**Hand-over after the visit to the regional education authority**

The authority runs robotics clubs in its schools and will tender for a sound-following wheeled robot kit. Pupils aged ten and up build it, program it and clap to steer it. We should plan on 2,000 kits a year. Price carries most of the marks, so this is a cheap product. Spares also score: a worn part must be replaceable in school without soldering.

What they need:

- It drives at 0.3 m/s or more on desks and vinyl floors, and climbs the course's 1:10 ramp.
- At a clap from 2 m, to the left or right, it turns towards the sound within a second. The course gives it a 300 mm circle to turn in.
- Ready to run, it fits a storage tray 185 long, 165 wide and 65 mm high. Ten travel in one case, so each may weigh at most 225 g with its battery.
- It runs on the 9 V block the schools stock (IEC 6LR61, 26.5 x 17.5 x 48.5 mm). One battery should last a 40-minute lesson, and a pupil changes it without tools.
- It takes the Arduino Nano they teach on: two rows of 15 pins at 2.54 mm pitch, 15.24 mm apart, programmed by USB in place. Older classes rebuild the robot round an Arduino Uno, so its four-hole pattern must be there.
- Children lean on it: 50 N on the deck. A screwdriver presses on the wire terminals with 30 N. Wheels get held while driven, and nothing may be damaged.
- One switch turns everything off.

Use is indoors and dry. Pupils assemble with hand tools, without solder or glue.

We are a small maker of classroom electronics. Our moulding press is small and has no side cores, and two people do all the bench work and packing.

**Design reasoning**

**What the brief asks of the chassis**

I plan on 200 g with the battery, an estimate until one is weighed, so the weight is 1.96 N. The 1:10 ramp takes 0.2 N. The hard loads come from children: 50 N on the deck, 30 N on a terminal and a wheel held at full drive.

**Turning inside 300 mm**

Two driven wheels on one axle, with a free ball ahead, let the robot pivot about the axle's middle. Its farthest point, a microphone, then sweeps a radius of about 127 mm, a 255 mm circle. A steered front wheel at 45 degrees lock would turn about a point 86.5 mm to one side, and the same nose would sweep about 360 mm. Four driven wheels double the motors on a small battery.

The tray sets the wheelbase. About 47 mm behind the axle goes to looped leads and 31 mm ahead of the ball to the microphones. That leaves 107 of the 185 mm; I use 86.5.

**Where the battery goes**

The block lies flat and crosswise between deck and carrier board, its middle 16 mm ahead of the axle. The centre of mass is then an estimated 17 mm ahead and 22 mm up, so the ball carries 1.96 x 17/86.5 = 0.39 N. With the battery 16 mm behind the axle, this falls to about 0.22 N and the nose lifts far sooner.

The board stands on 25 mm standoffs. Solder tips end 6.1 mm above the battery, which takes a 1 mm strap and the microphone leads. With 20 mm standoffs the tips would clear the strap by 0.1 mm. On edge, the battery would need 35 mm standoffs and a robot 69 mm high, over the tray's 65.

**Motors and wheels**

The wheels are 32 mm across. The axle is 16 mm up, the motor is 10 mm high and the plate is 3 mm, so the plate's underside is 8 mm above the floor. The microphone standoffs' studs end 5 mm up; a 25 mm wheel would leave them 1.5 mm.

On the ramp each wheel needs (0.2 + 0.11 N of ball drag)/2 x 16 mm = 2.5 mN m. An N20 gearmotor with a 50:1 gearbox gives 12.5 mN m steadily and 50 stalled, and 250 rpm free at 6 V: pi x 0.032 x 250/60 = 0.42 m/s. A 100:1 box would halve that to 0.21 and miss the target. Common plastic gearmotors weigh about 30 g each against 9.5, which would bring the robot to about 241 g.

Each motor lies on the deck under two nylon ties. Moulded brackets would add a tool for no gain. The slots are wider apart than the can, so the ties' slanting legs centre it.

**A plate that children lean on**

The chassis is one flat plate of 3 mm cast acrylic, which insulates and needs no mould. With 50 N at the waist, the ball takes 50 x 50.5/86.5 = 29 N and each wheel 10.4 N, or 11.2 with the robot's weight.

- **Waist, 78 mm wide:** 29.2 N x 36 mm / 117 mm³ = 9 MPa.
- **Bridge behind the window, 16.4 mm wide:** 10.4 N x 70 mm / 24.7 mm³ = 29 MPa, if it carried the whole cross moment alone. Cast acrylic breaks near 70. In 2 mm sheet this bound becomes 66 MPa. With the push just ahead of the carrier board, it is 48 in 3 mm.
- **Ties:** the wheel levers the motor about its inner end, 11.2 x 29.5/13.3 = 25 N on the outer tie, rated 80 N.
- **Output shaft:** the wheel overhangs the front bush by about 5.6 mm, so that bush sees 23 N for a moment.

The plate also has the Uno's four holes, a window, two ears and spare M3 holes. The laser engraves "top" on its upper face, 0.2 mm deep and ahead of the waist, where the plate is less stressed.

**The ball on the nose**

An acetal ball of 8 mm snaps into a polypropylene housing, pushed up into a 13 mm hole. Its flange bears under the plate, so a hand's 29 N presses it home. A swivelling wheel would have to flip round at each reversal, in 8 mm of height.

**Hearing left from right**

Two small boards stand on the nose, each turned 35 degrees outward about a single screw, so pupils can aim them. Each has an electret capsule, an amplifier and a trimmer for its threshold. The angle is a starting point for tests.

The capsule gives 10 mV per pascal. I take a clap at 2 m as 80 dB, or 0.2 Pa, an estimate until one is measured. That makes 2 mV, while the Nano's logic inputs need about 3 V. One half of an LM358 chip amplifies it 100 times, to 0.2 V. The other half compares this with the trimmer's threshold and switches its output to about 3.5 V. The few resistors and capacitors round the chip are not drawn.

A clap can switch both boards, so the program must turn the robot to the side that switches first. The capsules' fronts are 104 mm apart, so sound from straight beside the robot reaches the far one 0.104/343 = 0.0003 s later.

At full speed the robot pivots at 0.42/0.07 = 6 rad/s. A 90 degree turn in half a second needs about half that, set in the program.

**One switch, one small battery**

Both motors reversing draw about 1 A, while the slide switch is rated 0.5 A. It therefore carries only the gate current of a transistor that cuts the whole supply. The driver is an L293D, 0.6 A a channel against 0.36 A at stall. A resetting fuse on the motor rail trips by 0.5 A if both wheels jam. The transistor, the fuse and other small parts of the carrier board are not drawn. The Nano and driver sit in sockets.

The carrier board is 82 x 55 x 1.6 mm FR4 on holes 75 x 48 mm apart. A 30 N push in mid-span gives 15 N x 29.8 mm / 17.1 mm³ = 26 MPa through the Nano's nearer row of holes, far below the 300 or more that FR4 bears.

**Making 2,000 a year**

The plate is laser-cut, so it needs no tool. Hubs are moulded in ABS, tyres pressed in silicone and the ball's housing moulded in polypropylene. All three open along their own axis, which suits a press without side cores. Boards are soldered in-house: 6,000 a year, and whether two people can do that is not shown until a batch is timed. Motors, standoffs, terminals, leads and fasteners are bought.

**Leads**

Each microphone has three plug-on leads. They pass between the battery and the board and loop up into the rear terminals. Motor wires go to the right edge and battery wires round the left edge.

**Assembly and service**

The bench solders the boards and motor wires, presses the wheels on with the can's back supported, and snaps the ball in. Pupils then do the rest:

1. Tie down the motors on the plate's "top" face.
2. Push in the ball's housing.
3. Fit the standoffs and carrier board.
4. Fit and aim the microphones.
5. Strap in the battery and connect the leads.

Screws and nuts that clamp the plate get only 0.1 N m, since acrylic creeps under more. To change the battery, a pupil lifts the microphone leads, opens two hook-and-loop straps and slides it out forwards. A spare motor comes wired, with its wheel and two new ties.

**Check against the brief**

- **Speed, 0.3 m/s:** met by calculation on a fresh battery, about 0.4 with 6 V at the motors; on a part-used one, to be tested: 0.3 needs about 4.4 V there.
- **Ramp:** met by calculation, 2.5 of 12.5 mN m.
- **Turn in a second:** met on speed. The angle is to be tested: without encoders it drifts as the battery runs down.
- **Clap at 2 m:** to be tested. By calculation the amplified clap is 0.2 V, twice a threshold set at 0.1 V; whether it stands out from the motors' noise is not known, nor whether the nearer board always switches first. If tests fail, the gain must rise or the motors stop for listening.
- **300 mm circle:** met, 255.
- **Tray:** met, about 165 x 148 x 59 mm in 185 x 165 x 65.
- **Mass, 225 g:** about 200 estimated, to be weighed.
- **40 minutes:** to be tested. 0.55 Ah / 0.3 A is 1.8 hours on paper, but a 9 V block gives less at this drain. If time or speed falls short, a driver that loses less voltage must replace the L293D.
- **Battery change without tools:** met.
- **Nano and USB:** the Nano fits. The USB socket clears the capacitor in front by 2.4 mm, so thick plugs are to be tested, and the capacitor moved if one fouls it. The left microphone's signal goes to pin D7: on D1, the Nano's serial pin, a noise could spoil an upload unless the signal lead was pulled off.
- **Uno holes:** met. The pattern suits an Uno on the plate's upper face; its mirror image would fit only with everything taken off and the plate turned over. Without the word "top", both faces would look alike and a pupil could build on the wrong one.
- **50 N on the deck:** met by calculation at the waist. Close beside one wheel, the same push puts about 45 N on that wheel. This brings its motor's outer tie to about 75 of its 80 N, even with the inner tie's help, and the front bush to about 95 N. That is too close: stronger ties in wider slots are needed, and the maker's limit for the bush.
- **30 N on a terminal:** met by calculation. Behind the axle, this push or a hand's tips the robot back unless it is held, so the plate needs a skid under its tail.
- **Held wheel:** currents are within ratings; the temperatures of driver and motors are to be tested. One held wheel may not trip the fuse, leaving 6 V x 0.36 A = 2.2 W in its motor and the driver near 140 of its 150 °C, so each motor needs its own fuse.
- **One switch:** met on the battery; a plugged-in USB lead still feeds the Nano. Whether that is allowed stays open until the authority answers.
- **Hand assembly, and spares without solder:** met, though a worn switch or terminal takes a whole new carrier board.
- **Price:** not costed; it must be before the tender.

Some weak spots stay open. A start at full power can lift the nose, by an estimated 1 mm, so the program should ramp up. The capsules stand about 9 mm ahead of the plate and meet a wall first, so the ears must reach past them. The open gearboxes collect dust and need a cover.

design.py (build123d, millimetres) builds the pieces and their assembly, and ends with product, the parts list, where each made piece names the folder of its shop programs. Its other words: bodies: what moves as one, the first standing still; joins: how the copies of a body hold; joints: a tree, each at 0 in the pose drawn; holds_by: the pair that keeps a setting, or hand, or load; flexible: thin and springy; stops: copies that meet at the end of a range; couples: gears, screws, belts and cables; rolls: how it runs on the floor; cables: drawn only; order: each copy with the way it comes from, and how far; show: about six seconds of the product at work; along: threaded on before the wire is fixed; in_place: wound, tied or threaded where it sits; yearly: how many are made in a year; spec: the ratings, loads, sizes and flows of such a product; drives: what moves each axis; unit: two parts of one bought reducer or screw. Part 1 of 2:

FILE: design.py
import math

from build123d import *


# Sound-following robot kit. The origin lies on the floor under the middle of the axle; the nose points to -y, and +x is the robot's left.
UP = (Align.CENTER, Align.CENTER, Align.MIN)
DOWN = (Align.CENTER, Align.CENTER, Align.MAX)
TO_MINUS_Y = (Align.CENTER, Align.MAX, Align.CENTER)
SIDES = {"left": 1, "right": -1}

# Wheel
WHEEL_D, WHEEL_W = 32, 7
RIM_D = 27
RIB_D, RIB_W = 28.6, 2  # locates the tyre
KEYS, KEY_W = 6, 3  # gaps in the rib, which lugs of the tyre fill
DISH_D, DISH_DEPTH = 23.6, 1.2  # in the inner face
BOSS_D = 7
SPOKES, SPOKE_W = 3, 3
OPENING_IN_D, OPENING_OUT_D, OPENING_R = 8.4, 19.6, 2
OPENING_TURN = 24  # from the shaft's flat to the middle of an opening
CORE_AT, CORE_D, CORE_DEPTH = 10.2, 2.4, 5.4  # where each spoke meets the rim, from the inner face
BORE_PLAY = 0.1  # round the 3 mm D shaft
CRUSH, CRUSH_D, CRUSH_L = 0.1, 0.6, 3.5  # ribs in the bore, which the shaft squeezes by this much a side
CRUSH_WAYS, CRUSH_X = (215, 325), 0.65  # two on the round, two on the flat
LEAD_IN = 0.4
DRAFT = 1
TYRE_STRETCH = 0.7  # on the diameter
TYRE_SHOULDER_R = 1.2
TREADS, TREAD_W, TREAD_DEPTH = 72, 0.55, 0.35

# Gearmotor, N20 size: z along the shaft from the gearbox's front, x across the width
MOTOR_W, MOTOR_H = 12, 10
GEARBOX_L, CAN_L, CAN_WALL = 9, 15, 0.4
CAP_T, CAP_BOSS_D, CAP_BOSS_H = 1.2, 5, 1.1
CAP_PLUG = 1.6  # inside the can
CAP_LUG_W, CAP_LUG_L = 2, 1.2  # in notches of the can: one on each round side, and a key in one flat
CAN_VENT_D, CAN_VENT_Z = 1.1, -10.6
TAG_X, TAG_W, TAG_T, TAG_OUT = 4.2, 1.4, 0.3, 2.2
SHAFT_D, SHAFT_FLAT, SHAFT_L, FLAT_FROM = 3, 2.5, 9.3, 2
BUSH_D, BUSH_H = 4, 0.7
FACE_THREAD_X = 4.5  # two M1.6 holes, unused
FRAME_PLATES = [(-GEARBOX_L, 0.8), (-5.6, 0.7), (-0.9, 0.9)]  # from, thickness
POST_AT, POST_D = (4.7, 3.7), 2.2
MODULE, BACKLASH = 0.125, 0.03
MOTOR_TEETH, FIRST_TEETH, PINION_TEETH, WHEEL_TEETH = 17, 31, 12, 36  # 49.2 : 1
GEAR_PIN_D, GEAR_SLEEVE_D, RUNNING_PLAY = 0.7, 1.1, 0.06
GEAR_CENTRES = MODULE * (PINION_TEETH + WHEEL_TEETH) / 2
PIN_1_WAY, PIN_2_WAY = 188, 78  # from the shaft to the first pin, and from there to the second
PIN_1 = Vector(GEAR_CENTRES, 0).rotate(Axis.Z, PIN_1_WAY)
PIN_2 = PIN_1 + Vector(GEAR_CENTRES, 0).rotate(Axis.Z, PIN_2_WAY)
ROTOR_D, ROTOR_L, ROTOR_Z, ROTOR_SHAFT_D = 8.2, 7, -14.6, 1
POLE_W, POLE_SHOE_T, POLE_GAP = 1.2, 0.7, 1.2
COMMUTATOR_D, COMMUTATOR_L, BRUSH_Z = 1.6, 2.6, -21.9
MAGNET_BORE, MAGNET_L, MAGNET_W = 8.6, 9, 7.4
STALL_TORQUE, FREE_RPM = 0.05, 250  # N m and rpm at the shaft, at 6 V
MOTOR_BACK = -GEARBOX_L - CAN_L
MOTOR_X = 64.5  # the gearbox's front

# Chassis plate
PLATE_T = 3
AXLE_Z = WHEEL_D / 2
DECK_Z = AXLE_Z - MOTOR_H / 2
PLATE_Z = DECK_Z - PLATE_T
TAIL_Y, TAIL_X = 34, 35.5
ROOT_X, ROOT_Y = 46, 19.5
WING_X, WING_Y = 57.3, 12
WAIST_X, WAIST_Y = 39, -50.5
CHEEK_X, CHEEK_Y = 40, -97
EAR_OUT_X, EAR_IN_X, EAR_Y = 33, 24.7, -109
NOSE_Y = -101.5
CORNER_R = 1.2
WINDOW_W, WINDOW_L, WINDOW_Y, WINDOW_CUT = 18.6, 39.5, -2.2, 3.4
M3_CLEAR = 3.2
EAR_HOLE, EAR_HOLE_D = (29, -105), 3.6
SPARE_PAIRS = [(24, 28.5), (24, -46), (30, -83), (15.6, -96.7), (9.6, -98)]
UNO_HOLES = [(26.5, 15), (-21.76, 16.27), (11.26, -35.8), (-16.68, -35.8)]  # Arduino Uno mounting pattern, for a board on the upper face
MARK_Y, MARK_DEPTH = -65, 0.2  # the word "top"
TIE_X, TIE_SLOT_Y = (48.5, 53.8), 9
TIE_SLOT_L = 3.2
TIE_SLOT_W = 2.2

# Cable tie 2.5 x 100
TIE_W, TIE_T = 2.5, 1
TIE_HEAD_L, TIE_HEAD_W, TIE_HEAD_H = 4.2, 4.5, 3.4

# Caster: z from the plate's underside
CASTER_Y, CASTER_HOLE = -86.5, 13
STEM_H, STEM_WALL, STEM_PLAY, STEM_DRAFT = 8.2, 0.8, 0.2, 0.5
STEM_RIBS, STEM_RIB_D, STEM_CRUSH = 3, 0.6, 0.12  # a push fit: the hole squeezes each rib by this much
STEM_RIB_L, STEM_RIB_LEAD = 2, 1.5  # the grip lies within the thinnest sheet, 2.3, so that the plate's thickness doesn't matter
FLANGE_D, FLANGE_T = 15, 1
SOCKET_D, SOCKET_NOSE_D = 10.4, 9.4
BALL_D, BALL_PLAY, DOME_T = 8, 0.2, 1
LIP_D, LIP_DROP = 7.72, 1.8  # the lip that keeps the ball in, under its middle

# Standoffs, M3
M3, M3_PITCH, STANDOFF_AF, STANDOFF_DEPTH = 3, 0.5, 4.7, 7
LONG_L, LONG_STUD = 25, 12
SHORT_L, SHORT_STUD = 10, 6
SCREW_HEAD_D, SCREW_HEAD_H = 5.6, 2.4  # ISO 7045
LONG_SCREW, SHORT_SCREW = 8, 6
NUT_AF, NUT_H = 5.5, 2.4  # ISO 4032

# Carrier board: the parts' places are (x, y, turn)
BOARD_L, BOARD_W, BOARD_T, BOARD_R = 82, 55, 1.6, 3.5
BOARD_HOLES = [(x, y) for x in (-37.5, 37.5) for y in (-24, 24)]
BOARD_Z = DECK_Z + LONG_L
PITCH, PIN_SQUARE, BAR_H = 2.54, 0.64, 2.5  # 0.1 inch headers
CONTACT_GRIP = 0.04  # a spring contact is this much closer than its pin
PIN_SEAT = PIN_SQUARE - CONTACT_GRIP
LEAD_L, LEAD_DRILL, TERMINAL_DRILL = 3, 1, 1.2  # under the board's face
SENSOR_TERMINAL = (3, 3.5, 7, 8.5)  # poles, pitch, depth, height
MOTOR_TERMINAL = (2, 3.5, 7, 8.5)
SUPPLY_TERMINAL = (2, 5, 7.6, 10)
WIRE_Z = 2.6  # of a terminal's mouth, over the board
CAGE_H, CAGE_OPEN = 4.2, 1.4  # inside a terminal
TERMINAL_THREAD = {3.5: (1.6, 0.35), 5: (2.5, 0.45)}  # by the terminal's pitch
SENSOR_COLUMNS, SENSOR_ROW = (-27.5, -14.5, -1.5), 18
SENSOR_TERMINALS_AT = [(x, y * SENSOR_ROW, turn) for y, turn in ((-1, 0), (1, 180)) for x in SENSOR_COLUMNS]
MOTOR_TERMINALS_AT = {"right": (-33.5, -9.5, -90), "left": (-33.5, 9.5, -90)}
SUPPLY_TERMINAL_AT = (32.5, 15.2, 90)
NANO_AT = (15.3, 2.4, 0)
DRIVER_AT = (-24.5, 0, 0)
BUZZER_AT = (-4.7, -6.5, 0)
MODE_SWITCH_AT = (-5.7, 5.4, 0)
CAPACITOR_AT = (9.7, -22.4, 0)
RESERVOIR_AT = (NANO_AT[0], -8, -90)  # under the Nano
LEDS_AT = [(x, -24.3, 90) for x in (31.6, 27.4, 23.2)]
START_HEADER_AT = (35.7, -15.3, 90)
START_BUTTON_AT = (34, -6.2, 0)
POWER_SWITCH_AT = (36.8, 3.4, 90)
NANO_W, NANO_L, NANO_PINS, NANO_ROWS = 17.8, 43.2, 15, 15.24  # Arduino Nano V3
SOCKET_H, NANO_PIN_IN = 8.5, 6
NANO_Z = SOCKET_H + BAR_H
USB_W, USB_L, USB_H, USB_OUT = 7.7, 9.2, 3.9, 1.7  # USB mini-B
MCU_SIDE, MCU_Y, RESET_Y, ICSP_Y = 7, -6, 4.3, 19.05
DIP_PINS, DIP_ROWS = 8, 7.62  # DIP-16
DIP_SOCKET = (20.3, 10, 4)
DIP_BODY = (19.6, 6.4, 3.4)
BUZZER_D, BUZZER_H, BUZZER_LEADS = 12, 9.5, 7.6
MODE_BODY, MODE_WAYS = (9.9, 9.4, 5.3), 3
CAPACITOR_D, CAPACITOR_H, CAPACITOR_BASE_T = 8, 10.2, 1
RESERVOIR_D, RESERVOIR_H = 10, 7.7
BUTTON_SIDE, BUTTON_H, BUTTON_CAP_D, BUTTON_CAP_H = 6, 3.4, 3.4, 4.3
SLIDE_BODY, SLIDE_COVER_T, SLIDE_KNOB_D, SLIDE_KNOB_H, SLIDE_TRAVEL = (8.5, 3.7, 3.6), 0.4, 2.2, 3, 2

# Microphone board: x forward from its screw, y to its left
MIC_X, MIC_Y, MIC_SPLAY = 34.3, -89.6, 35
MIC_REAR, MIC_FRONT, MIC_W, MIC_R = -8, 24.2, 17, 0.6
MIC_Z = DECK_Z + SHORT_L
TRIMMER_AT, TRIMMER_BODY = (7.8, -4.6, 0), (6.8, 6.8, 4.8)  # 3362P
TRIMMER_LEADS = [(-PITCH, 0), (0, PITCH), (PITCH, 0)]
AMPLIFIER_AT = (16, 0, 0)
MIC_HEADER_AT = (-6.2, 0, -90)
ANGLED_Z, ANGLED_OUT, PLUG_GAP = 3.8, 8, 2.2
CAPSULE_LEADS_AT = (22, 0, 90)
CAPSULE_D, CAPSULE_L, CAPSULE_CLOTH_D, CAPSULE_BACK_T = 9.7, 6.7, 8.2, 0.6
CAPSULE_X, CAPSULE_Z = MIC_FRONT + 0.2, 1.2

# Jumper leads
PLUG_SIDE, PLUG_L, PLUG_PIN_L = 2.5, 14, 6
CONTACT_SIDE, CONTACT_FROM, CONTACT_L, LATCH_AT, LATCH_L = 1.6, 0.8, 11, 4.8, 1.8
JUMPER_D, MOTOR_WIRE_D, CLIP_WIRE_D = 1.3, 1.4, 1.4
MOTOR_LOOP_Z = 29  # where the motors' wires pass under the board's edge
CLIP_LOOP = [(46.8, 31), (43.8, 38.2)]  # x and z, round the board's left edge

# Battery IEC 6LR61, crosswise under the front of the carrier board, its snaps to the right
BATTERY_W, BATTERY_T, BATTERY_CASE, BATTERY_L, BATTERY_R = 26.5, 17.5, 46.2, 48.5, 2.2
SNAP_PITCH, SNAP_STUD_D, SNAP_SOCKET_D, SNAP_RIVET_D = 12.7, 5.8, 8.4, 3
BATTERY_Y = -16  # ahead of the axle, where its weight keeps the caster down
STRAP_X, STRAP_W, STRAP_T = 17.3, 10, 1  # one on each side of the window
STRAP_SLOT_L, STRAP_SLOT_W = STRAP_W + 1, 2.2  # their inner edges lie in the battery's front and rear faces
CLIP_L, CLIP_W, CLIP_T, CLIP_NECK_L, CLIP_NECK_W = 26, 14, 2.6, 3, 7.5
CLIP_Z = BATTERY_L + 0.4
CLIP_LEAD_Y = 2.3


def row(count, pitch, y=0):
    return [((k - (count - 1) / 2) * pitch, y) for k in range(count)]


def spot(at, z=0):
    return Pos(at[0], at[1], z) * Rot(0, 0, at[2])


def placed(at, points):
    return [tuple((spot(at) * Pos(*p)).position)[:2] for p in points]


# The leads of each part, in the order of its pin numbers
NANO_LEADS = [(-NANO_ROWS / 2, -y) for y, _ in row(NANO_PINS, PITCH)] + [(NANO_ROWS / 2, y) for y, _ in row(NANO_PINS, PITCH)]
DRIVER_LEADS = row(DIP_PINS, PITCH, -DIP_ROWS / 2) + row(DIP_PINS, PITCH, DIP_ROWS / 2)[::-1]
MODE_LEADS = [(-DIP_ROWS / 2, -y) for y, _ in row(MODE_WAYS, PITCH)] + [(DIP_ROWS / 2, y) for y, _ in row(MODE_WAYS, PITCH)]
TERMINALS = [(SENSOR_TERMINAL, at) for at in SENSOR_TERMINALS_AT] + [(MOTOR_TERMINAL, at) for at in MOTOR_TERMINALS_AT.values()] + [(SUPPLY_TERMINAL, SUPPLY_TERMINAL_AT)]
CARRIER_LEADS = [(NANO_AT, NANO_LEADS), (DRIVER_AT, DRIVER_LEADS), (MODE_SWITCH_AT, MODE_LEADS), (BUZZER_AT, row(2, BUZZER_LEADS)),
                 (START_HEADER_AT, row(3, PITCH)), (POWER_SWITCH_AT, row(3, PITCH)), *[(at, row(2, PITCH)) for at in LEDS_AT]]
MIC_LEADS = [(TRIMMER_AT, TRIMMER_LEADS), (MIC_HEADER_AT, row(3, PITCH)), (CAPSULE_LEADS_AT, row(2, PITCH))]


# ---------------------------------------------------------------- made pieces

def both_sides(points):
    return [(s * x, y) for x, y in points for s in (1, -1)]


def make_chassis_plate():
    left = [(EAR_IN_X, NOSE_Y), (EAR_IN_X, EAR_Y), (EAR_OUT_X, EAR_Y), (CHEEK_X, CHEEK_Y), (WAIST_X, WAIST_Y),
            (ROOT_X, -ROOT_Y), (WING_X, -WING_Y), (WING_X, WING_Y), (ROOT_X, ROOT_Y), (TAIL_X, TAIL_Y)]
    with BuildPart() as plate:
        with BuildSketch() as outline:
            Polygon(*left, *[(-x, y) for x, y in reversed(left)], align=None)
            fillet(outline.vertices(), CORNER_R)
        extrude(amount=PLATE_T)
        with BuildSketch() as window:
            with Locations((0, WINDOW_Y)):
                Rectangle(WINDOW_W, WINDOW_L)
            chamfer(window.vertices(), WINDOW_CUT)
            fillet(window.vertices(), CORNER_R)
        extrude(amount=PLATE_T, mode=Mode.SUBTRACT)
        with BuildSketch():
            with Locations(*BOARD_HOLES, *UNO_HOLES, *both_sides([(MIC_X, MIC_Y), *SPARE_PAIRS])):
                Circle(M3_CLEAR / 2)
            with Locations(*both_sides([EAR_HOLE])):
                Circle(EAR_HOLE_D / 2)
            with Locations((0, CASTER_Y)):
                Circle(CASTER_HOLE / 2)
            with Locations(*both_sides([(x, y) for x in TIE_X for y in (-TIE_SLOT_Y, TIE_SLOT_Y)])):
                RectangleRounded(TIE_SLOT_L, TIE_SLOT_W, 0.3)
            with Locations((0, BATTERY_Y)):
                with GridLocations(2 * STRAP_X, BATTERY_W + STRAP_SLOT_W, 2, 2):
                    RectangleRounded(STRAP_SLOT_L, STRAP_SLOT_W, 0.5)  # for the battery's straps
        extrude(amount=PLATE_T, mode=Mode.SUBTRACT)
        with BuildSketch(Plane.XY.offset(PLATE_T)):  # "top", engraved in the upper face and read from the nose
            with Locations((0, MARK_Y), (6.5, MARK_Y)):
                Circle(2.5)
                Circle(1.7, mode=Mode.SUBTRACT)
            with Locations((4.1, MARK_Y - 1.2)):
                Rectangle(0.8, 7.4)  # the stem of the p
            with Locations((-5.6, MARK_Y + 1)):
                Rectangle(0.8, 7)  # the t and its bar
            with Locations((-5.6, MARK_Y + 2)):
                Rectangle(3.6, 0.8)
        extrude(amount=-MARK_DEPTH, mode=Mode.SUBTRACT)
    return plate.part


def d_section(diameter, over_flat):
    with BuildSketch() as section:
        Circle(diameter / 2)
        with Locations((0, over_flat - diameter / 2)):
            Rectangle(diameter, diameter, align=(Align.CENTER, Align.MIN), mode=Mode.SUBTRACT)
    return section.sketch


def hub_openings():
    with BuildSketch() as openings:
        Circle(OPENING_OUT_D / 2)
        Circle(OPENING_IN_D / 2, mode=Mode.SUBTRACT)
        with PolarLocations(OPENING_OUT_D / 4, SPOKES, start_angle=270 - OPENING_TURN):
            Rectangle(OPENING_OUT_D / 2 + 1, SPOKE_W, mode=Mode.SUBTRACT)
        fillet(openings.vertices(), OPENING_R)
    return openings.sketch


def tyre_keys(inside_d):
    with BuildSketch() as keys:
        with PolarLocations(RIM_D / 2, KEYS, start_angle=180 / KEYS):
            Rectangle(2 * (RIB_D - RIM_D), KEY_W)
        Circle(inside_d / 2, mode=Mode.SUBTRACT)
    return keys.sketch


def make_wheel_hub():
    """The mould parts at z = 0; the outer face is at +z."""
    half = WHEEL_W / 2
    openings, keys, bore = hub_openings(), tyre_keys(RIM_D), d_section(SHAFT_D + BORE_PLAY, SHAFT_FLAT + BORE_PLAY)
    with BuildPart() as hub:
        with BuildSketch(Plane.XZ) as section:
            Polygon((0, -half), (BOSS_D / 2 - 0.3, -half), (BOSS_D / 2, DISH_DEPTH - half), (DISH_D / 2 - 0.3, DISH_DEPTH - half), (DISH_D / 2, -half),
                    (RIM_D / 2 - LEAD_IN, -half), (RIM_D / 2, LEAD_IN - half), (RIM_D / 2, -RIB_W / 2), (RIB_D / 2 - LEAD_IN, -RIB_W / 2), (RIB_D / 2, LEAD_IN - RIB_W / 2),
                    (RIB_D / 2, RIB_W / 2 - LEAD_IN), (RIB_D / 2 - LEAD_IN, RIB_W / 2), (RIM_D / 2, RIB_W / 2),
                    (RIM_D / 2, half - LEAD_IN), (RIM_D / 2 - LEAD_IN, half), (0, half), align=None)
            fillet([v for v in section.vertices() if abs(v.Y - DISH_DEPTH + half) < 1e-6], 0.7)
        revolve(axis=Axis.Z)
        extrude(keys, amount=RIB_W / 2, both=True, mode=Mode.SUBTRACT)
        for opening in openings.faces():
            for way in (1, -1):
                extrude(opening, amount=half, dir=(0, 0, way), taper=-DRAFT, mode=Mode.SUBTRACT)
        fillet([e for w in hub.faces().sort_by(Axis.Z)[-1].inner_wires() for e in w.edges()], 0.5)
        with Locations((0, 0, -half)):
            with PolarLocations(CORE_AT, SPOKES, start_angle=270 - OPENING_TURN):
                Cone(CORE_D / 2, CORE_D / 2 - CORE_DEPTH * math.tan(math.radians(DRAFT)), CORE_DEPTH, align=UP, mode=Mode.SUBTRACT)
        fillet(hub.edges().filter_by_position(Axis.Z, CORE_DEPTH - half - 0.01, CORE_DEPTH - half + 0.01).filter_by(GeomType.CIRCLE), 0.7)
        extrude(bore, amount=half, both=True, mode=Mode.SUBTRACT)  # 3 mm D shaft
        chamfer([e for e in hub.edges().group_by(Axis.Z)[0] if math.hypot(*tuple(e @ 0.5)[:2]) < SHAFT_D / 2 + BORE_PLAY], LEAD_IN * 0.75)
        out = CRUSH_D / 2 - CRUSH
        on_round = [Vector(SHAFT_D / 2 + out, 0).rotate(Axis.Z, way) for way in CRUSH_WAYS]
        with Locations(*on_round, *row(2, 2 * CRUSH_X, SHAFT_FLAT - SHAFT_D / 2 + out)):
            with Locations((0, 0, half - CRUSH_L)):
                Cylinder(CRUSH_D / 2, CRUSH_L, align=UP)
                Cone(out - BORE_PLAY, CRUSH_D / 2, 1.5, align=DOWN)  # lead-in
    return hub.part


def make_tyre():
    # Bore and groove are as moulded, under the hub's size; the stretch adds 0.5 to the outside, which is left out
    bore, groove, keys = (RIM_D - TYRE_STRETCH) / 2, (RIB_D - TYRE_STRETCH) / 2, tyre_keys(RIM_D - TYRE_STRETCH)
    with BuildPart() as tyre:
        with BuildSketch(Plane.XZ) as section:
            with Locations((bore, 0)):
                Rectangle(WHEEL_D / 2 - bore, WHEEL_W, align=(Align.MIN, Align.CENTER))
            fillet(section.vertices().group_by(Axis.X)[-1], TYRE_SHOULDER_R)
            chamfer(section.vertices().group_by(Axis.X)[0], LEAD_IN)
            with Locations((bore, 0)):
                Rectangle(groove - bore, RIB_W, align=(Align.MIN, Align.CENTER), mode=Mode.SUBTRACT)
        revolve(axis=Axis.Z)
        extrude(keys, amount=RIB_W / 2, both=True)
        with BuildSketch():
            with PolarLocations(WHEEL_D / 2, TREADS, start_angle=180 / TREADS):
                Rectangle(2 * TREAD_DEPTH, TREAD_W)
        extrude(amount=WHEEL_W / 2, both=True, mode=Mode.SUBTRACT)
    return tyre.part


def make_caster_housing():
    middle, seat = BALL_D / 2 - PLATE_Z, (BALL_D + BALL_PLAY) / 2
    root, lean = (CASTER_HOLE - STEM_PLAY) / 2, STEM_H * math.tan(math.radians(STEM_DRAFT))
    mouth = middle - LIP_DROP
    with BuildPart() as housing:
        with BuildSketch(Plane.XZ) as section:
            Polygon((0, mouth), (SOCKET_NOSE_D / 2, mouth), (SOCKET_D / 2 - 0.1, middle), (SOCKET_D / 2, -FLANGE_T), (FLANGE_D / 2, -FLANGE_T), (FLANGE_D / 2, 0),
                    (root, 0), (root - lean, STEM_H - LEAD_IN), (root - lean - 0.2, STEM_H), (root - STEM_WALL, STEM_H), (root - STEM_WALL - lean, 0), (0, 0), align=None)
            with Locations((0, middle)):
                Circle(seat + DOME_T)  # the dome that the ball bears on
                Circle(seat, mode=Mode.SUBTRACT)
                Rectangle(LIP_D, 2 * LIP_DROP, align=(Align.CENTER, Align.MAX), mode=Mode.SUBTRACT)
            with Locations((0, mouth)):
                Rectangle(FLANGE_D, 2 * STEM_H, align=(Align.MIN, Align.MIN), mode=Mode.INTERSECT)
            fillet([v for v in section.vertices() if abs(v.Y) < 1e-6 and v.X < root - 0.5 or abs(v.Y + FLANGE_T) < 1e-6 and v.X < root], 0.4)
        revolve(axis=Axis.Z)
        with PolarLocations(CASTER_HOLE / 2 + STEM_CRUSH - STEM_RIB_D / 2, STEM_RIBS, start_angle=90):
            Cylinder(STEM_RIB_D / 2, STEM_RIB_L, align=UP)
            with Locations((0, 0, STEM_RIB_L)):
                Cone(STEM_RIB_D / 2, 0.02, STEM_RIB_LEAD, align=UP)  # lead-in
    return housing.part


def make_carrier_board():
    with BuildPart() as board:
        with BuildSketch():
            RectangleRounded(BOARD_L, BOARD_W, BOARD_R)
            with Locations(*BOARD_HOLES):
                Circle(M3_CLEAR / 2, mode=Mode.SUBTRACT)
            with Locations(*[p for at, leads in CARRIER_LEADS for p in placed(at, leads)]):
                Circle(LEAD_DRILL / 2, mode=Mode.SUBTRACT)
            with Locations(*[p for kind, at in TERMINALS for p in placed(at, row(*kind[:2]))]):
                Circle(TERMINAL_DRILL / 2, mode=Mode.SUBTRACT)
        extrude(amount=BOARD_T)
    return board.part


def make_microphone_board():
    with BuildPart() as board:
        with BuildSketch():
            with Locations(((MIC_REAR + MIC_FRONT) / 2, 0)):
                RectangleRounded(MIC_FRONT - MIC_REAR, MIC_W, MIC_R)
            Circle(M3_CLEAR / 2, mode=Mode.SUBTRACT)
            with Locations(*[p for at, leads in MIC_LEADS for p in placed(at, leads)]):
                Circle(LEAD_DRILL / 2, mode=Mode.SUBTRACT)
        extrude(amount=BOARD_T)
    return board.part


# ---------------------------------------------------------------- gearmotor, bought

def can_section(inset=0):
    with BuildSketch() as section:
        Circle(MOTOR_W / 2 - inset)
        Rectangle(MOTOR_W + 1, MOTOR_H - 2 * inset, mode=Mode.INTERSECT)
    return section.sketch


def gear_section(teeth, turn, z):
    """A 20 degree involute gear at height z, with a tooth pointing along turn."""
    pitch = MODULE * teeth / 2
    base, tip, root = pitch * math.cos(math.radians(20)), pitch + MODULE, pitch - 1.25 * MODULE
    involute = lambda r: math.tan(a := math.acos(min(base / r, 1))) - a
    half = lambda r: math.pi / (2 * teeth) - BACKLASH / (4 * pitch) + involute(pitch) - involute(r)
    point = lambda r, k, side: Vector(r, 0, z).rotate(Axis.Z, turn + 360 * k / teeth + side * math.degrees(half(r)))
    edges = []
    for k in range(teeth):
        edges += [Edge.make_three_point_arc(*(point(r, k, -1) for r in (root, pitch, tip))), Edge.make_line(point(tip, k, -1), point(tip, k, 1)),
                  Edge.make_three_point_arc(*(point(r, k, 1) for r in (tip, pitch, root))), Edge.make_line(point(root, k, 1), point(root, k + 1, -1))]
    return Face(Wire(edges))


def meshing(teeth, way):
    """The turn that shows a gap to a pinion whose tooth points along way."""
    return way + 180 + 180 / teeth


def cap_lugs():
    outside = can_section()
    with BuildSketch() as lugs:
        Rectangle(MOTOR_W + 1, CAP_LUG_W)
        Rectangle(CAP_LUG_W, MOTOR_H, align=(Align.CENTER, Align.MAX))
        add(outside, mode=Mode.INTERSECT)
    return Pos(0, 0, MOTOR_BACK + CAP_T) * lugs.sketch


def make_motor_can():
    outside, inside, notches = Pos(0, 0, -GEARBOX_L) * can_section(), Pos(0, 0, -GEARBOX_L - 1) * can_section(CAN_WALL), cap_lugs()
    with BuildPart() as can:
        extrude(outside, amount=CAP_T - CAN_L)
        fillet(can.edges().group_by(Axis.Z)[-1], 0.4)
        extrude(inside, amount=-CAN_L, mode=Mode.SUBTRACT)
        extrude(notches, amount=CAP_LUG_L, mode=Mode.SUBTRACT)
        with Locations((0, 0, CAN_VENT_Z)):
            Cylinder(CAN_VENT_D / 2, MOTOR_W + 1, rotation=(0, 90, 0), mode=Mode.SUBTRACT)
        with Locations((0, 0, -GEARBOX_L)):
            Cylinder((ROTOR_SHAFT_D + RUNNING_PLAY) / 2, 2, mode=Mode.SUBTRACT)  # the rotor's front bush
        for side in (1, -1):  # the dimples that stop the magnets
            with BuildSketch(Plane.XZ.offset(side * MOTOR_H / 2)):
                with Locations(*[(x, ROTOR_Z - 1) for x in (-1.8, 1.8)]):
                    SlotOverall(5, 0.7, rotation=90)
            extrude(amount=0.15, both=True, mode=Mode.SUBTRACT)
    return can.part


def make_motor_magnets():
    with BuildPart() as magnets:
        with BuildSketch(Plane.XY.offset(ROTOR_Z)):
            Circle(MOTOR_W / 2 - CAN_WALL)
            Circle(MAGNET_BORE / 2, mode=Mode.SUBTRACT)
            Rectangle(MOTOR_W, MAGNET_W, mode=Mode.INTERSECT)
        extrude(amount=MAGNET_L / 2, both=True)
    return magnets.part


def make_motor_end_cap():
    flange, plug = Pos(0, 0, MOTOR_BACK) * can_section(), Pos(0, 0, MOTOR_BACK + CAP_T) * can_section(CAN_WALL)
    room, lugs = Pos(0, 0, MOTOR_BACK + CAP_T) * can_section(CAN_WALL + 0.7), cap_lugs()
    with BuildPart() as cap:
        extrude(flange, amount=CAP_T)
        extrude(plug, amount=CAP_PLUG)
        extrude(lugs, amount=CAP_LUG_L)
        extrude(room, amount=CAP_PLUG, mode=Mode.SUBTRACT)
        with Locations((0, 0, MOTOR_BACK)):
            Cylinder(CAP_BOSS_D / 2, CAP_BOSS_H, align=DOWN)
            Cylinder((ROTOR_SHAFT_D + RUNNING_PLAY) / 2, 4, mode=Mode.SUBTRACT)  # the rotor's rear bush
            with Locations(*row(2, 2 * TAG_X)):
                Box(TAG_T, TAG_W, 2 * CAP_T, mode=Mode.SUBTRACT)
    return cap.part


def make_motor_brush():
    with BuildPart() as brush:
        with Locations((TAG_X, 0, MOTOR_BACK - TAG_OUT)):
            Box(TAG_T, TAG_W, BRUSH_Z - MOTOR_BACK + TAG_OUT + 0.4, align=UP)  # solder tag
            with Locations((0, 0, 0.7)):
                Cylinder(0.35, 1, rotation=(0, 90, 0), mode=Mode.SUBTRACT)
        with Locations((TAG_X, COMMUTATOR_D / 4, BRUSH_Z)):
            Box(TAG_T, COMMUTATOR_D / 2 + 0.3, 0.8)
        with Locations(((TAG_X - 1) / 2, COMMUTATOR_D / 2 + 0.075, BRUSH_Z)):
            Box(TAG_X + 1, 0.15, 0.8)  # the leaf that lies on the commutator
    return brush.part


def make_motor_rotor():
    pinion = gear_section(MOTOR_TEETH, PIN_1_WAY, -8.1)
    with BuildPart() as rotor:
        with BuildSketch(Plane.XY.offset(ROTOR_Z)):  # three poles
            Circle(ROTOR_D / 2)
            Circle(ROTOR_D / 2 - POLE_SHOE_T, mode=Mode.SUBTRACT)
            with PolarLocations(ROTOR_D / 2, 3, start_angle=60):
                Rectangle(3, POLE_GAP, mode=Mode.SUBTRACT)
            with PolarLocations(0, 3):
                Rectangle(ROTOR_D / 2 - POLE_SHOE_T / 2, POLE_W, align=(Align.MIN, Align.CENTER))
            Circle(1.1)
        extrude(amount=ROTOR_L / 2, both=True)
        with Locations((0, 0, MOTOR_BACK - 0.6)):
            Cylinder(ROTOR_SHAFT_D / 2, -7.1 - MOTOR_BACK + 0.6, align=UP)
        with Locations((0, 0, MOTOR_BACK + CAP_T + 0.1)):
            Cylinder(COMMUTATOR_D / 2, COMMUTATOR_L, align=UP)
        extrude(pinion, amount=1, dir=(0, 0, 1))
    return rotor.part


def make_motor_windings():
    with BuildPart() as windings:
        for pole in range(3):
            with BuildSketch(Plane.YZ.rotated((0, 0, 120 * pole)).offset(1.3)):
                with Locations((0, ROTOR_Z)):
                    RectangleRounded(POLE_W + 2, ROTOR_L + 2, 1)
                    Rectangle(POLE_W, ROTOR_L, mode=Mode.SUBTRACT)
            extrude(amount=1.6)
    return windings.part


def make_gearbox_frame():
    pins = [tuple(PIN_1)[:2], tuple(PIN_2)[:2]]
    with BuildPart() as frame:
        for level, (z, thick) in enumerate(FRAME_PLATES):
            with BuildSketch(Plane.XY.offset(z)):
                RectangleRounded(MOTOR_W, MOTOR_H, 0.8)
                if level == 0:
                    Circle(1.5, mode=Mode.SUBTRACT)
                if level == 1:  # cut away for the long pinion
                    with Locations((-1, 1.1)):
                        RectangleRounded(MOTOR_W, MOTOR_H, 0.8, align=(Align.MAX, Align.MIN), mode=Mode.SUBTRACT)
                    Circle((ROTOR_SHAFT_D + RUNNING_PLAY) / 2, mode=Mode.SUBTRACT)
                if level == 2:
                    with Locations(*row(2, 2 * FACE_THREAD_X)):
                        Circle(0.8, mode=Mode.SUBTRACT)
            extrude(amount=thick)
        with Locations(POST_AT, (-POST_AT[0], -POST_AT[1])):
            Cylinder(POST_D / 2, GEARBOX_L, align=DOWN)
        with Locations(*pins):
            Cylinder(GEAR_PIN_D / 2, GEARBOX_L, align=DOWN)
        Cylinder(BUSH_D / 2, BUSH_H, align=UP)
        Cylinder((SHAFT_D + RUNNING_PLAY) / 2, 2, mode=Mode.SUBTRACT)
    return frame.part


def cluster_gear(teeth, way_in, way_out, sleeve, wheel, pinion_to):
    """A wheel and its pinion on one sleeve; sleeve and wheel are (from, to)."""
    large, small = gear_section(teeth, meshing(teeth, way_in), wheel[0]), gear_section(PINION_TEETH, way_out, wheel[1])
    with BuildPart() as gear:
        extrude(large, amount=wheel[1] - wheel[0], dir=(0, 0, 1))
        extrude(small, amount=pinion_to - wheel[1], dir=(0, 0, 1))
        with Locations((0, 0, sleeve[0])):
            Cylinder(GEAR_SLEEVE_D / 2, sleeve[1] - sleeve[0], align=UP)
        Cylinder((GEAR_PIN_D + RUNNING_PLAY) / 2, GEARBOX_L, align=DOWN, mode=Mode.SUBTRACT)
    return gear.part


def make_first_gear():
    return cluster_gear(FIRST_TEETH, PIN_1_WAY, PIN_2_WAY, (-8.15, -5.65), (-8, -7.3), -5.8)


def make_second_gear():
    return cluster_gear(WHEEL_TEETH, PIN_2_WAY, PIN_2_WAY + 180, (-8.15, -0.95), (-6.8, -6), -3.7)


def make_third_gear():
    return cluster_gear(WHEEL_TEETH, PIN_2_WAY + 180, PIN_1_WAY + 180, (-4.85, -0.95), (-4.7, -3.9), -1.1)


def make_output_shaft():
    gear = gear_section(WHEEL_TEETH, meshing(WHEEL_TEETH, PIN_1_WAY + 180), -3.4)
    end = Pos(0, 0, FLAT_FROM) * d_section(SHAFT_D, SHAFT_FLAT)
    with BuildPart() as shaft:
        extrude(end, amount=SHAFT_L - FLAT_FROM)
        chamfer(shaft.edges().group_by(Axis.Z)[-1], 0.25)
        with Locations((0, 0, FLAT_FROM)):
            Cylinder(SHAFT_D / 2, FLAT_FROM + 1, align=DOWN)
        extrude(gear, amount=2.45, dir=(0, 0, 1))
        with Locations((0, 0, FRAME_PLATES[1][0])):
            Cylinder(ROTOR_SHAFT_D / 2, 3, align=UP)  # inner journal
    return shaft.part


# ---------------------------------------------------------------- fasteners, bought

def make_cable_tie():
    """Drawn tight round the can and through two slots of the plate, its tail cut off."""
    r, foot = MOTOR_W / 2, Vector(TIE_SLOT_Y - TIE_SLOT_W / 2, -MOTOR_H / 2)
    lean = math.atan2(foot.Y, foot.X) + math.acos(r / foot.length)  # where the strap leaves the can
    touch, crown = Vector(r * math.cos(lean), r * math.sin(lean)), Vector(math.sqrt(r * r - MOTOR_H ** 2 / 4), MOTOR_H / 2)
    with BuildSketch() as bundle:
        with BuildLine():
            Polyline((0, foot.Y - PLATE_T), (foot.X, foot.Y - PLATE_T), foot, touch)
            RadiusArc(touch, crown, -r)
            Line(crown, (0, crown.Y))
            mirror(about=Plane.YZ)
        make_face()
    middle = foot + (touch - foot) * 0.6
    with BuildPart() as tie:
        with BuildSketch():
            offset(bundle.sketch, TIE_T, mode=Mode.ADD)
            add(bundle.sketch, mode=Mode.SUBTRACT)
        extrude(amount=TIE_W / 2, both=True)
        with Locations(Location((-middle.X, middle.Y, 0), 180 - math.degrees(lean))):
            with Locations((TIE_T / 2, 0, 0)):
                Box(TIE_HEAD_L - TIE_T / 2, TIE_HEAD_H, TIE_HEAD_W, align=(Align.MIN, Align.CENTER, Align.CENTER))
            with Locations((TIE_HEAD_L, 0, 0)):
                Box(2, TIE_T, TIE_W)  # the cut tail
    return tie.part


def standoff(length, stud):
    """The stud points down from z = 0."""
    with BuildPart() as post:
        Cylinder(0.59 * STANDOFF_AF, length, align=UP)
        chamfer(post.edges().filter_by(GeomType.CIRCLE), 0.08 * STANDOFF_AF)
        with BuildSketch():
            RegularPolygon(STANDOFF_AF / 2, 6, major_radius=False)
        extrude(amount=length, mode=Mode.INTERSECT)
        with Locations((0, 0, length)):
            Cylinder(M3 / 2, STANDOFF_DEPTH, align=DOWN, mode=Mode.SUBTRACT)
        Cylinder(M3 / 2, stud, align=DOWN)
        chamfer(post.edges().group_by(Axis.Z)[0], 0.6 * M3_PITCH)
    return post.part


def make_long_standoff():
    return standoff(LONG_L, LONG_STUD)


def make_short_standoff():
    return standoff(SHORT_L, SHORT_STUD)


def pan_screw(length):
    with BuildPart() as screw:
        Cylinder(SCREW_HEAD_D / 2, SCREW_HEAD_H, align=UP)
        fillet(screw.edges().group_by(Axis.Z)[-1], 1.3)
        with Locations((0, 0, SCREW_HEAD_H)):
            for turn in (0, 90):
                Box(3, 0.7, 1.5, rotation=(0, 0, turn), align=DOWN, mode=Mode.SUBTRACT)
        Cylinder(M3 / 2, length, align=DOWN)
        chamfer(screw.edges().group_by(Axis.Z)[0], 0.35)
    return screw.part


def make_plate_screw():
    return pan_screw(LONG_SCREW)


def make_microphone_screw():
    return pan_screw(SHORT_SCREW)


def make_nut():
    with BuildPart() as nut:
        Cylinder(0.59 * NUT_AF, NUT_H, align=UP)
        chamfer(nut.edges().filter_by(GeomType.CIRCLE), 0.08 * NUT_AF)
        with BuildSketch():
            RegularPolygon(NUT_AF / 2, 6, major_radius=False)
            Circle(M3 / 2, mode=Mode.SUBTRACT)
        extrude(amount=NUT_H, mode=Mode.INTERSECT)
    return nut.part


def make_caster_ball():
    with BuildPart() as ball:
        Sphere(BALL_D / 2)
    return ball.part


# ---------------------------------------------------------------- parts on the boards, bought: z = 0 is the board's face

def terminal_housing(poles, pitch, depth, height):
    """Wires enter from -y."""
    front, top = depth / 2, pitch / 2 + 0.3
    with BuildPart() as housing:
        with BuildSketch(Plane.YZ):
            Polygon((-front, 0), (front, 0), (front, 0.7 * height), (top, height), (-top, height), (-front, 0.58 * height), align=None)
        extrude(amount=poles * pitch / 2 + 0.15, both=True)
        with Locations(*row(poles, pitch)):
            with Locations((0, -0.5, WIRE_Z)):
                Box(pitch - 0.9, depth - 1, CAGE_H, mode=Mode.SUBTRACT)
            with Locations((0, 0, WIRE_Z)):
                Cylinder(0.37 * pitch, height, align=UP, mode=Mode.SUBTRACT)
            Cylinder(0.45, WIRE_Z, align=UP, mode=Mode.SUBTRACT)
    return housing.part


def terminal_clamp(poles, pitch, depth, height):
    """One pole's cage, with its solder pin."""
    with BuildPart() as clamp:
        with Locations((0, 0, WIRE_Z)):
            Box(pitch - 0.9, depth - 2, CAGE_H)
            with Locations((0, 0, -PIN_SQUARE / 2)):
                Box(pitch - 1.7, depth, CAGE_OPEN, align=UP, mode=Mode.SUBTRACT)
            Cylinder(TERMINAL_THREAD[pitch][0] / 2, CAGE_H, align=UP, mode=Mode.SUBTRACT)
        with Locations((0, 0, -LEAD_L)):
            Cylinder(0.45, LEAD_L + 1.5, align=UP)
    return clamp.part


def terminal_screw(poles, pitch, depth, height):
    """Run down on a jumper's pin or a stripped wire."""
    with BuildPart() as screw:
        with Locations((0, 0, WIRE_Z + PIN_SQUARE / 2)):
            Cylinder(TERMINAL_THREAD[pitch][0] / 2, height - 2 - WIRE_Z, align=UP)
        with Locations((0, 0, height - 1.2)):
            Cylinder(0.34 * pitch, 1.5, align=DOWN)
            Box(pitch, 0.45, 1.2, mode=Mode.SUBTRACT)
    return screw.part


def make_sensor_terminal():
    return terminal_housing(*SENSOR_TERMINAL)


def make_sensor_terminal_clamp():
    return terminal_clamp(*SENSOR_TERMINAL)


def make_sensor_terminal_screw():
    return terminal_screw(*SENSOR_TERMINAL)


def make_motor_terminal():
    return terminal_housing(*MOTOR_TERMINAL)


def make_motor_terminal_clamp():
    return terminal_clamp(*MOTOR_TERMINAL)


def make_motor_terminal_screw():
    return terminal_screw(*MOTOR_TERMINAL)


def make_supply_terminal():
    poles, pitch, depth, height = SUPPLY_TERMINAL
    housing = terminal_housing(*SUPPLY_TERMINAL)
    with BuildPart() as terminal:
        add(housing)
        with Locations((0, 0, height)):
            Box(0.5, depth, 0.5, align=DOWN, mode=Mode.SUBTRACT)  # the groove between the poles
            with Locations(*row(poles, pitch, depth / 2 - 0.9)):
                Cylinder(0.5, 0.35 * height, align=DOWN, mode=Mode.SUBTRACT)  # probe holes
    return terminal.part


def make_supply_terminal_clamp():
    return terminal_clamp(*SUPPLY_TERMINAL)


def make_supply_terminal_screw():
    return terminal_screw(*SUPPLY_TERMINAL)


def make_socket_strip():
    with BuildPart() as strip:
        Box(BAR_H, NANO_PINS * PITCH, SOCKET_H, align=UP)
        with GridLocations(0, PITCH, 1, NANO_PINS):
            with Locations((0, 0, SOCKET_H)):
                Box(PIN_SEAT, PIN_SEAT, NANO_PIN_IN + 0.5, align=DOWN, mode=Mode.SUBTRACT)
            Box(0.6, 0.4, LEAD_L, align=DOWN)
    return strip.part


ICSP_PINS = [(x, ICSP_Y + y) for x, _ in row(3, PITCH) for y in (0, -PITCH)]


def make_nano_board():
    """The Nano's pieces have z = 0 at its underside; its USB socket points to -y."""
    with BuildPart() as board:
        with BuildSketch():
            Rectangle(NANO_W, NANO_L)
            with GridLocations(NANO_ROWS, (NANO_PINS + 1) * PITCH, 2, 2):
                Circle(0.85, mode=Mode.SUBTRACT)
            with Locations(*NANO_LEADS, *ICSP_PINS):
                Circle(LEAD_DRILL / 2, mode=Mode.SUBTRACT)
        extrude(amount=BOARD_T)
    return board.part


def make_nano_chips():
    with BuildPart() as chips:
        with Locations((0, MCU_Y, BOARD_T)):
            Box(MCU_SIDE, MCU_SIDE, 1.2, rotation=(0, 0, 45), align=UP)  # ATmega328P
            with PolarLocations(MCU_SIDE / 2 + 2.2, 1, start_angle=130):
                Box(1.3, 3.2, 0.9, align=UP)  # resonator
        with Locations((0, -6)):
            Box(3.9, 9.9, 1.6, align=DOWN)  # USB bridge
        with Locations((0, 10)):
            Box(6.5, 3.5, 1.7, align=DOWN)  # 5 V regulator
        with Locations(*[(x, 8.4, BOARD_T) for x, _ in row(4, 2.2)]):
            Box(0.8, 1.6, 0.5, align=UP)
    return chips.part


def make_nano_pin_bars():
    with BuildPart() as bars:
        with Locations(*row(2, NANO_ROWS)):
            Box(BAR_H, NANO_PINS * PITCH, BAR_H, align=DOWN)
        with Locations((0, ICSP_Y - PITCH / 2, BOARD_T)):
            Box(3 * PITCH, 2 * PITCH, BAR_H, align=UP)
        with Locations(*NANO_LEADS, *ICSP_PINS):
            Box(PIN_SQUARE, PIN_SQUARE, 10, mode=Mode.SUBTRACT)
    return bars.part


def make_nano_pins():
    with BuildPart() as pins:
        with Locations(*[(x, y, BOARD_T) for x, y in NANO_LEADS]):
            Box(PIN_SQUARE, PIN_SQUARE, BOARD_T + BAR_H + NANO_PIN_IN, align=DOWN)
            Cone(0.85, 0.35, 1, align=UP)  # solder
        with Locations(*[(x, y, -1) for x, y in ICSP_PINS]):
            Box(PIN_SQUARE, PIN_SQUARE, 1 + BOARD_T + BAR_H + NANO_PIN_IN, align=UP)
        with Locations((0, MCU_Y, BOARD_T)):  # the controller's 32 legs
            with PolarLocations(MCU_SIDE / 2 + 0.5, 4, start_angle=45):
                with GridLocations(0, 0.8, 1, 8):
                    Box(1, 0.4, 0.6, align=UP)
    return pins.part


def make_nano_usb_socket():
    mouth = -NANO_L / 2 - USB_OUT
    with BuildPart() as usb:
        with BuildSketch(Plane.XZ.offset(-mouth)) as shell:
            with Locations((0, BOARD_T)):
                Rectangle(USB_W, USB_H, align=(Align.CENTER, Align.MIN))
            chamfer(shell.vertices().group_by(Axis.Y)[0], 0.7)
        extrude(amount=-USB_L)
        with Locations((0, mouth, BOARD_T + USB_H / 2 + 0.1)):
            Box(USB_W - 0.9, 2 * USB_L - 5, USB_H - 1, mode=Mode.SUBTRACT)
            with Locations((0, USB_L / 2, 0.4)):
                Box(4.8, USB_L - 2, 1)  # tongue
        with Locations(*[(x, mouth + y, BOARD_T + USB_H) for x, y in ((-2.4, 3), (2.4, 3), (0, 5.5))]):
            Box(0.9, 2.6, 1, mode=Mode.SUBTRACT)
        with Locations(*[(0, mouth + y, BOARD_T) for y in (3.2, USB_L - 1)]):
            Box(USB_W + 2.2, 1.6, 0.4, align=UP)  # feet
    return usb.part


def make_nano_reset_button():
    with BuildPart() as button:
        with Locations((0, RESET_Y, BOARD_T)):
            Box(6, 3.6, 1.8, align=UP)
            Box(2.8, 1.4, 2.5, align=UP)
            Box(8, 0.9, 0.3, align=UP)  # feet
        with Locations(*[(x, 12, BOARD_T) for x, _ in row(4, 2.2)]):
            Box(1.2, 2, 0.7, align=UP)  # the four lamps behind it, in one piece with it
    return button.part


def make_driver_socket():
    with BuildPart() as socket:
        Box(*DIP_SOCKET, align=UP)
        with Locations((0, 0, DIP_SOCKET[2])):
            Box(DIP_SOCKET[0], 4, 2, mode=Mode.SUBTRACT)
        with Locations(*DRIVER_LEADS):
            with Locations((0, 0, DIP_SOCKET[2])):
                Box(0.5 - CONTACT_GRIP, 0.3 - CONTACT_GRIP, 3.2, align=DOWN, mode=Mode.SUBTRACT)
            Box(0.6, 0.3, LEAD_L, align=DOWN)
    return socket.part


def make_motor_driver():
    """z = 0 is the top of its socket."""
    with BuildPart() as chip:
        with Locations((0, 0, 0.4)):
            Box(*DIP_BODY, align=UP)
        chamfer(chip.edges().group_by(Axis.Z)[-1], 0.3)
        with Locations((-DIP_BODY[0] / 2, 0, 0.4 + DIP_BODY[2])):
            Cylinder(1, 1.4, mode=Mode.SUBTRACT)  # the notch at pin 1
        with Locations(*row(2, DIP_BODY[0] - 5.6)):
            with Locations((0, 0, 0.4 + DIP_BODY[2])):
                Cylinder(0.8, 0.15, align=DOWN, mode=Mode.SUBTRACT)  # ejector marks
    return chip.part


def make_motor_driver_legs():
    reach = (DIP_ROWS - DIP_BODY[1]) / 2 + 0.15
    with BuildPart() as legs:
        with Locations(*DRIVER_LEADS):
            Box(0.5, 0.3, 3, align=DOWN)
            Box(1.4, 0.3, 2.2, align=UP)
        with Locations(*[(x, math.copysign(DIP_BODY[1] / 2 + reach / 2, y), 2.2) for x, y in DRIVER_LEADS]):
            Box(1.4, reach, 0.3, align=DOWN)
    return legs.part


def make_buzzer():
    with BuildPart() as buzzer:
        Cylinder(BUZZER_D / 2, BUZZER_H, align=UP)
        fillet(buzzer.edges().group_by(Axis.Z)[-1], 0.4)
        with Locations((0, 0, BUZZER_H)):
            Cylinder(1.1, 2.5, align=DOWN, mode=Mode.SUBTRACT)
        with Locations(*row(2, BUZZER_LEADS)):
            Cylinder(0.3, LEAD_L, align=DOWN)
    return buzzer.part


def make_mode_switch():
    with BuildPart() as switch:
        Box(*MODE_BODY, align=UP)
        with Locations((0, 0, MODE_BODY[2])):
            with GridLocations(0, PITCH, 1, MODE_WAYS):
                Box(4, 1.5, 1.2, align=DOWN, mode=Mode.SUBTRACT)
        with Locations(*MODE_LEADS):
            Box(0.3, 0.6, LEAD_L, align=DOWN)
    return switch.part


def make_mode_switch_sliders():
    with BuildPart() as sliders:
        with Locations((0, 0, MODE_BODY[2] - 1.2)):
            with GridLocations(0, PITCH, 1, MODE_WAYS):
                Box(4, 1.5, 0.6, align=UP)
                with Locations((-1.2, 0)):
                    Box(1.5, 1.4, 2, align=UP)
    return sliders.part


def electrolytic_can(diameter, height):
    with BuildPart() as can:
        with Locations((0, 0, CAPACITOR_BASE_T)):
            Cylinder(diameter / 2, height - CAPACITOR_BASE_T, align=UP)
        fillet(can.edges().group_by(Axis.Z)[-1], 0.6)
        with Locations((0, 0, CAPACITOR_BASE_T + 1.2)):
            Torus(diameter / 2 + 0.2, 0.5, mode=Mode.SUBTRACT)  # the crimp
    return can.part


def electrolytic_base(diameter):
    with BuildPart() as base:
        Box(diameter + 0.3, diameter + 0.3, CAPACITOR_BASE_T, align=UP)
        chamfer(base.edges().filter_by(Axis.Z).group_by(Axis.X)[0], 1.4)  # the plus side
    return base.part


def make_capacitor():
    return electrolytic_can(CAPACITOR_D, CAPACITOR_H)


def make_capacitor_base():
    return electrolytic_base(CAPACITOR_D)


def make_reservoir_capacitor():
    return electrolytic_can(RESERVOIR_D, RESERVOIR_H)


def make_reservoir_capacitor_base():
    return electrolytic_base(RESERVOIR_D)


def make_led():
    with BuildPart() as led:
        Cylinder(1.5, 5.16, align=UP)
        fillet(led.edges().group_by(Axis.Z)[-1], 1.45)
        Cylinder(1.9, 1, align=UP)
        with Locations(*row(2, PITCH)):
            Box(0.5, 0.5, LEAD_L, align=DOWN)
    return led.part


def make_header_bar():
    with BuildPart() as bar:
        with BuildSketch():
            with Locations(*row(3, PITCH)):
                RectangleRounded(PITCH + 0.1, BAR_H, 0.5)
                Rectangle(PIN_SEAT, PIN_SEAT, mode=Mode.SUBTRACT)
        extrude(amount=BAR_H)
    return bar.part


def make_start_header_pin():
    with BuildPart() as pin:
        with Locations((0, 0, -LEAD_L)):
            Box(PIN_SQUARE, PIN_SQUARE, LEAD_L + BAR_H + PLUG_PIN_L, align=UP)
    return pin.part


def make_start_button():
    with BuildPart() as body:
        Box(BUTTON_SIDE, BUTTON_SIDE, BUTTON_H - 0.3, align=UP)
        with Locations((0, 0, BUTTON_H)):
            Cylinder(BUTTON_CAP_D / 2 + 0.05, 1.4, align=DOWN, mode=Mode.SUBTRACT)
        with GridLocations(BUTTON_SIDE + 1.4, 4.5, 2, 2):
            Box(1.8, 0.7, 0.3, align=UP)  # feet
    return body.part


def make_start_button_cover():
    with BuildPart() as cover:
        with BuildSketch(Plane.XY.offset(BUTTON_H)):
            Rectangle(BUTTON_SIDE, BUTTON_SIDE)
            Circle(BUTTON_CAP_D / 2 + 0.05, mode=Mode.SUBTRACT)
        extrude(amount=-0.3)
        with Locations((0, 0, BUTTON_H)):
            with GridLocations(4.4, 4.4, 2, 2):
                Cylinder(0.45, 0.3, align=UP)
    return cover.part


def make_start_button_cap():
    with BuildPart() as cap:
        with Locations((0, 0, BUTTON_CAP_H)):
            Cylinder(BUTTON_CAP_D / 2, BUTTON_CAP_H - BUTTON_H + 1.4, align=DOWN)
        fillet(cap.edges().group_by(Axis.Z)[-1], 0.3)
    return cap.part


def make_power_switch():
    length, width, height = SLIDE_BODY
    with BuildPart() as body:
        with BuildSketch():
            SlotOverall(length, width)
        extrude(amount=height - SLIDE_COVER_T)
        with BuildSketch(Plane.XY.offset(height - SLIDE_COVER_T)):
            SlotOverall(length - 1, width - 0.8)
        extrude(amount=-1.3, mode=Mode.SUBTRACT)
        with Locations(*row(3, PITCH)):
            Box(0.4, 0.6, LEAD_L, align=DOWN)
    return body.part


def make_power_switch_cover():
    length, width, height = SLIDE_BODY
    with BuildPart() as cover:
        with BuildSketch(Plane.XY.offset(height)):
            SlotOverall(length, width)
            SlotOverall(SLIDE_KNOB_D + SLIDE_TRAVEL + 0.1, SLIDE_KNOB_D + 0.1, mode=Mode.SUBTRACT)
        extrude(amount=-SLIDE_COVER_T)
        with Locations((0, 0, height)):
            with GridLocations(3, width + 0.2, 2, 2):
                Box(0.8, 0.2, height - 0.8, align=DOWN)  # the claws that hold it on
    return cover.part

def make_power_switch_knob():
    length, width, height = SLIDE_BODY
    under = height - SLIDE_COVER_T - 0.05
    with BuildPart() as knob:
        with BuildSketch(Plane.XY.offset(under)):
            SlotOverall(length - 1 - SLIDE_TRAVEL, width - 0.9)
        extrude(amount=-1.2)
        with Locations((0, 0, under)):
            Cylinder(SLIDE_KNOB_D / 2, height + SLIDE_KNOB_H - under, align=UP)
        fillet(knob.edges().group_by(Axis.Z)[-1], 0.7)
    return knob.part


def make_trimmer():
    with BuildPart() as trimmer:
        Box(*TRIMMER_BODY, align=UP)
        chamfer(trimmer.edges().filter_by(Axis.Z), 0.3)
        with Locations((0, 0, TRIMMER_BODY[2])):
            Cylinder(1.6, 1.5, align=DOWN, mode=Mode.SUBTRACT)
            with PolarLocations(2.4, 9, start_angle=-30, angular_range=270):
                Box(0.8, 0.25, 0.3, mode=Mode.SUBTRACT)  # ticks
        with Locations(*TRIMMER_LEADS):
            Cylinder(0.25, LEAD_L, align=DOWN)
    return trimmer.part


def make_trimmer_rotor():
    with BuildPart() as rotor:
        with Locations((0, 0, TRIMMER_BODY[2])):
            Cylinder(1.6, 1.5, align=DOWN)
            for turn in (30, 120):
                Box(2.6, 0.6, 1.8, rotation=(0, 0, turn), mode=Mode.SUBTRACT)
    return rotor.part


def make_amplifier():
    with BuildPart() as chip:
        Box(4.9, 3.9, 1.6, align=UP)  # SO-8
        with GridLocations(PITCH / 2, 4.7, 4, 2):
            Box(0.4, 1.3, 0.5, align=UP)  # legs
    return chip.part


def make_microphone_header_pin():
    """Bent toward -y above its bar."""
    with BuildPart() as pin:
        with Locations((0, 0, -LEAD_L)):
            Box(PIN_SQUARE, PIN_SQUARE, LEAD_L + ANGLED_Z + PIN_SQUARE / 2, align=UP)
        with Locations((0, -ANGLED_OUT / 2, ANGLED_Z)):
            Box(PIN_SQUARE, ANGLED_OUT, PIN_SQUARE)
        fillet(pin.edges().filter_by(Axis.X).group_by(Axis.Z)[-1].group_by(Axis.Y)[-1], PIN_SQUARE)
    return pin.part


def make_capsule():
    """The capsule's pieces lie along z from its back, with y up."""
    with BuildPart() as can:
        Cylinder(CAPSULE_D / 2, CAPSULE_L, align=UP)
        fillet(can.edges().filter_by(GeomType.CIRCLE), 0.4)
        Cylinder(CAPSULE_CLOTH_D / 2, CAPSULE_BACK_T, align=UP, mode=Mode.SUBTRACT)
        with Locations((0, 0, CAPSULE_L)):
            Cylinder(0.6, 1, mode=Mode.SUBTRACT)  # sound port
    return can.part


def make_capsule_cloth():
    with BuildPart() as cloth:
        with Locations((0, 0, CAPSULE_L)):
            Cylinder(CAPSULE_CLOTH_D / 2, 0.2, align=UP)
    return cloth.part


def make_capsule_lead():
    back = CAPSULE_X - CAPSULE_LEADS_AT[0]
    with BuildPart() as lead:
        with BuildLine():
            FilletPolyline((0, 0, 0), (0, 0, -back), (0, -CAPSULE_Z - LEAD_L, -back), radius=0.8)
        with BuildSketch():
            Circle(0.25)
        sweep()
        with Locations(Location((0, -CAPSULE_Z, -back), (-90, 0, 0))):
            Cone(0.8, 0.3, 0.4, align=UP)  # solder
    return lead.part


def make_capsule_back():
    with BuildPart() as back:
        Cylinder(CAPSULE_CLOTH_D / 2, CAPSULE_BACK_T, align=UP)
    return back.part


# ---------------------------------------------------------------- leads and battery, bought

def jumper_housing():
    """Along -y from its mouth at y = 0; the wire leaves at the far end."""
    with BuildPart() as housing:
        Box(PLUG_SIDE, PLUG_L, PLUG_SIDE, align=TO_MINUS_Y)
        chamfer(housing.edges().filter_by(Axis.Y), 0.2)
        Box(0.9, 2 * CONTACT_FROM, 0.9, mode=Mode.SUBTRACT)
        with Locations((0, -CONTACT_FROM, 0)):
            Box(CONTACT_SIDE, PLUG_L, CONTACT_SIDE, align=TO_MINUS_Y, mode=Mode.SUBTRACT)
        with Locations((0, -LATCH_AT, PLUG_SIDE / 2)):
            Box(1.4, LATCH_L, PLUG_SIDE - CONTACT_SIDE + 0.1, mode=Mode.SUBTRACT)
    return housing.part


def make_jumper_socket():
    return jumper_housing()


def make_jumper_plug():
    return jumper_housing()


def crimp_contact(male):
    with BuildPart() as contact:
        with Locations((0, -CONTACT_FROM, 0)):
            Box(CONTACT_SIDE, CONTACT_L, CONTACT_SIDE, align=TO_MINUS_Y)
        with Locations((0, -LATCH_AT, CONTACT_SIDE / 2)):
            Box(1.4, LATCH_L, 0.3, align=UP)  # the latch, in the housing's window
        if male:
            Box(PIN_SQUARE, 2 * PLUG_PIN_L, PIN_SQUARE)
        else:
            Box(PIN_SEAT, PLUG_PIN_L + 0.5, PIN_SEAT, align=TO_MINUS_Y, mode=Mode.SUBTRACT)
    return contact.part


def make_jumper_contact():
    return crimp_contact(male=False)


def make_jumper_pin():
    return crimp_contact(male=True)
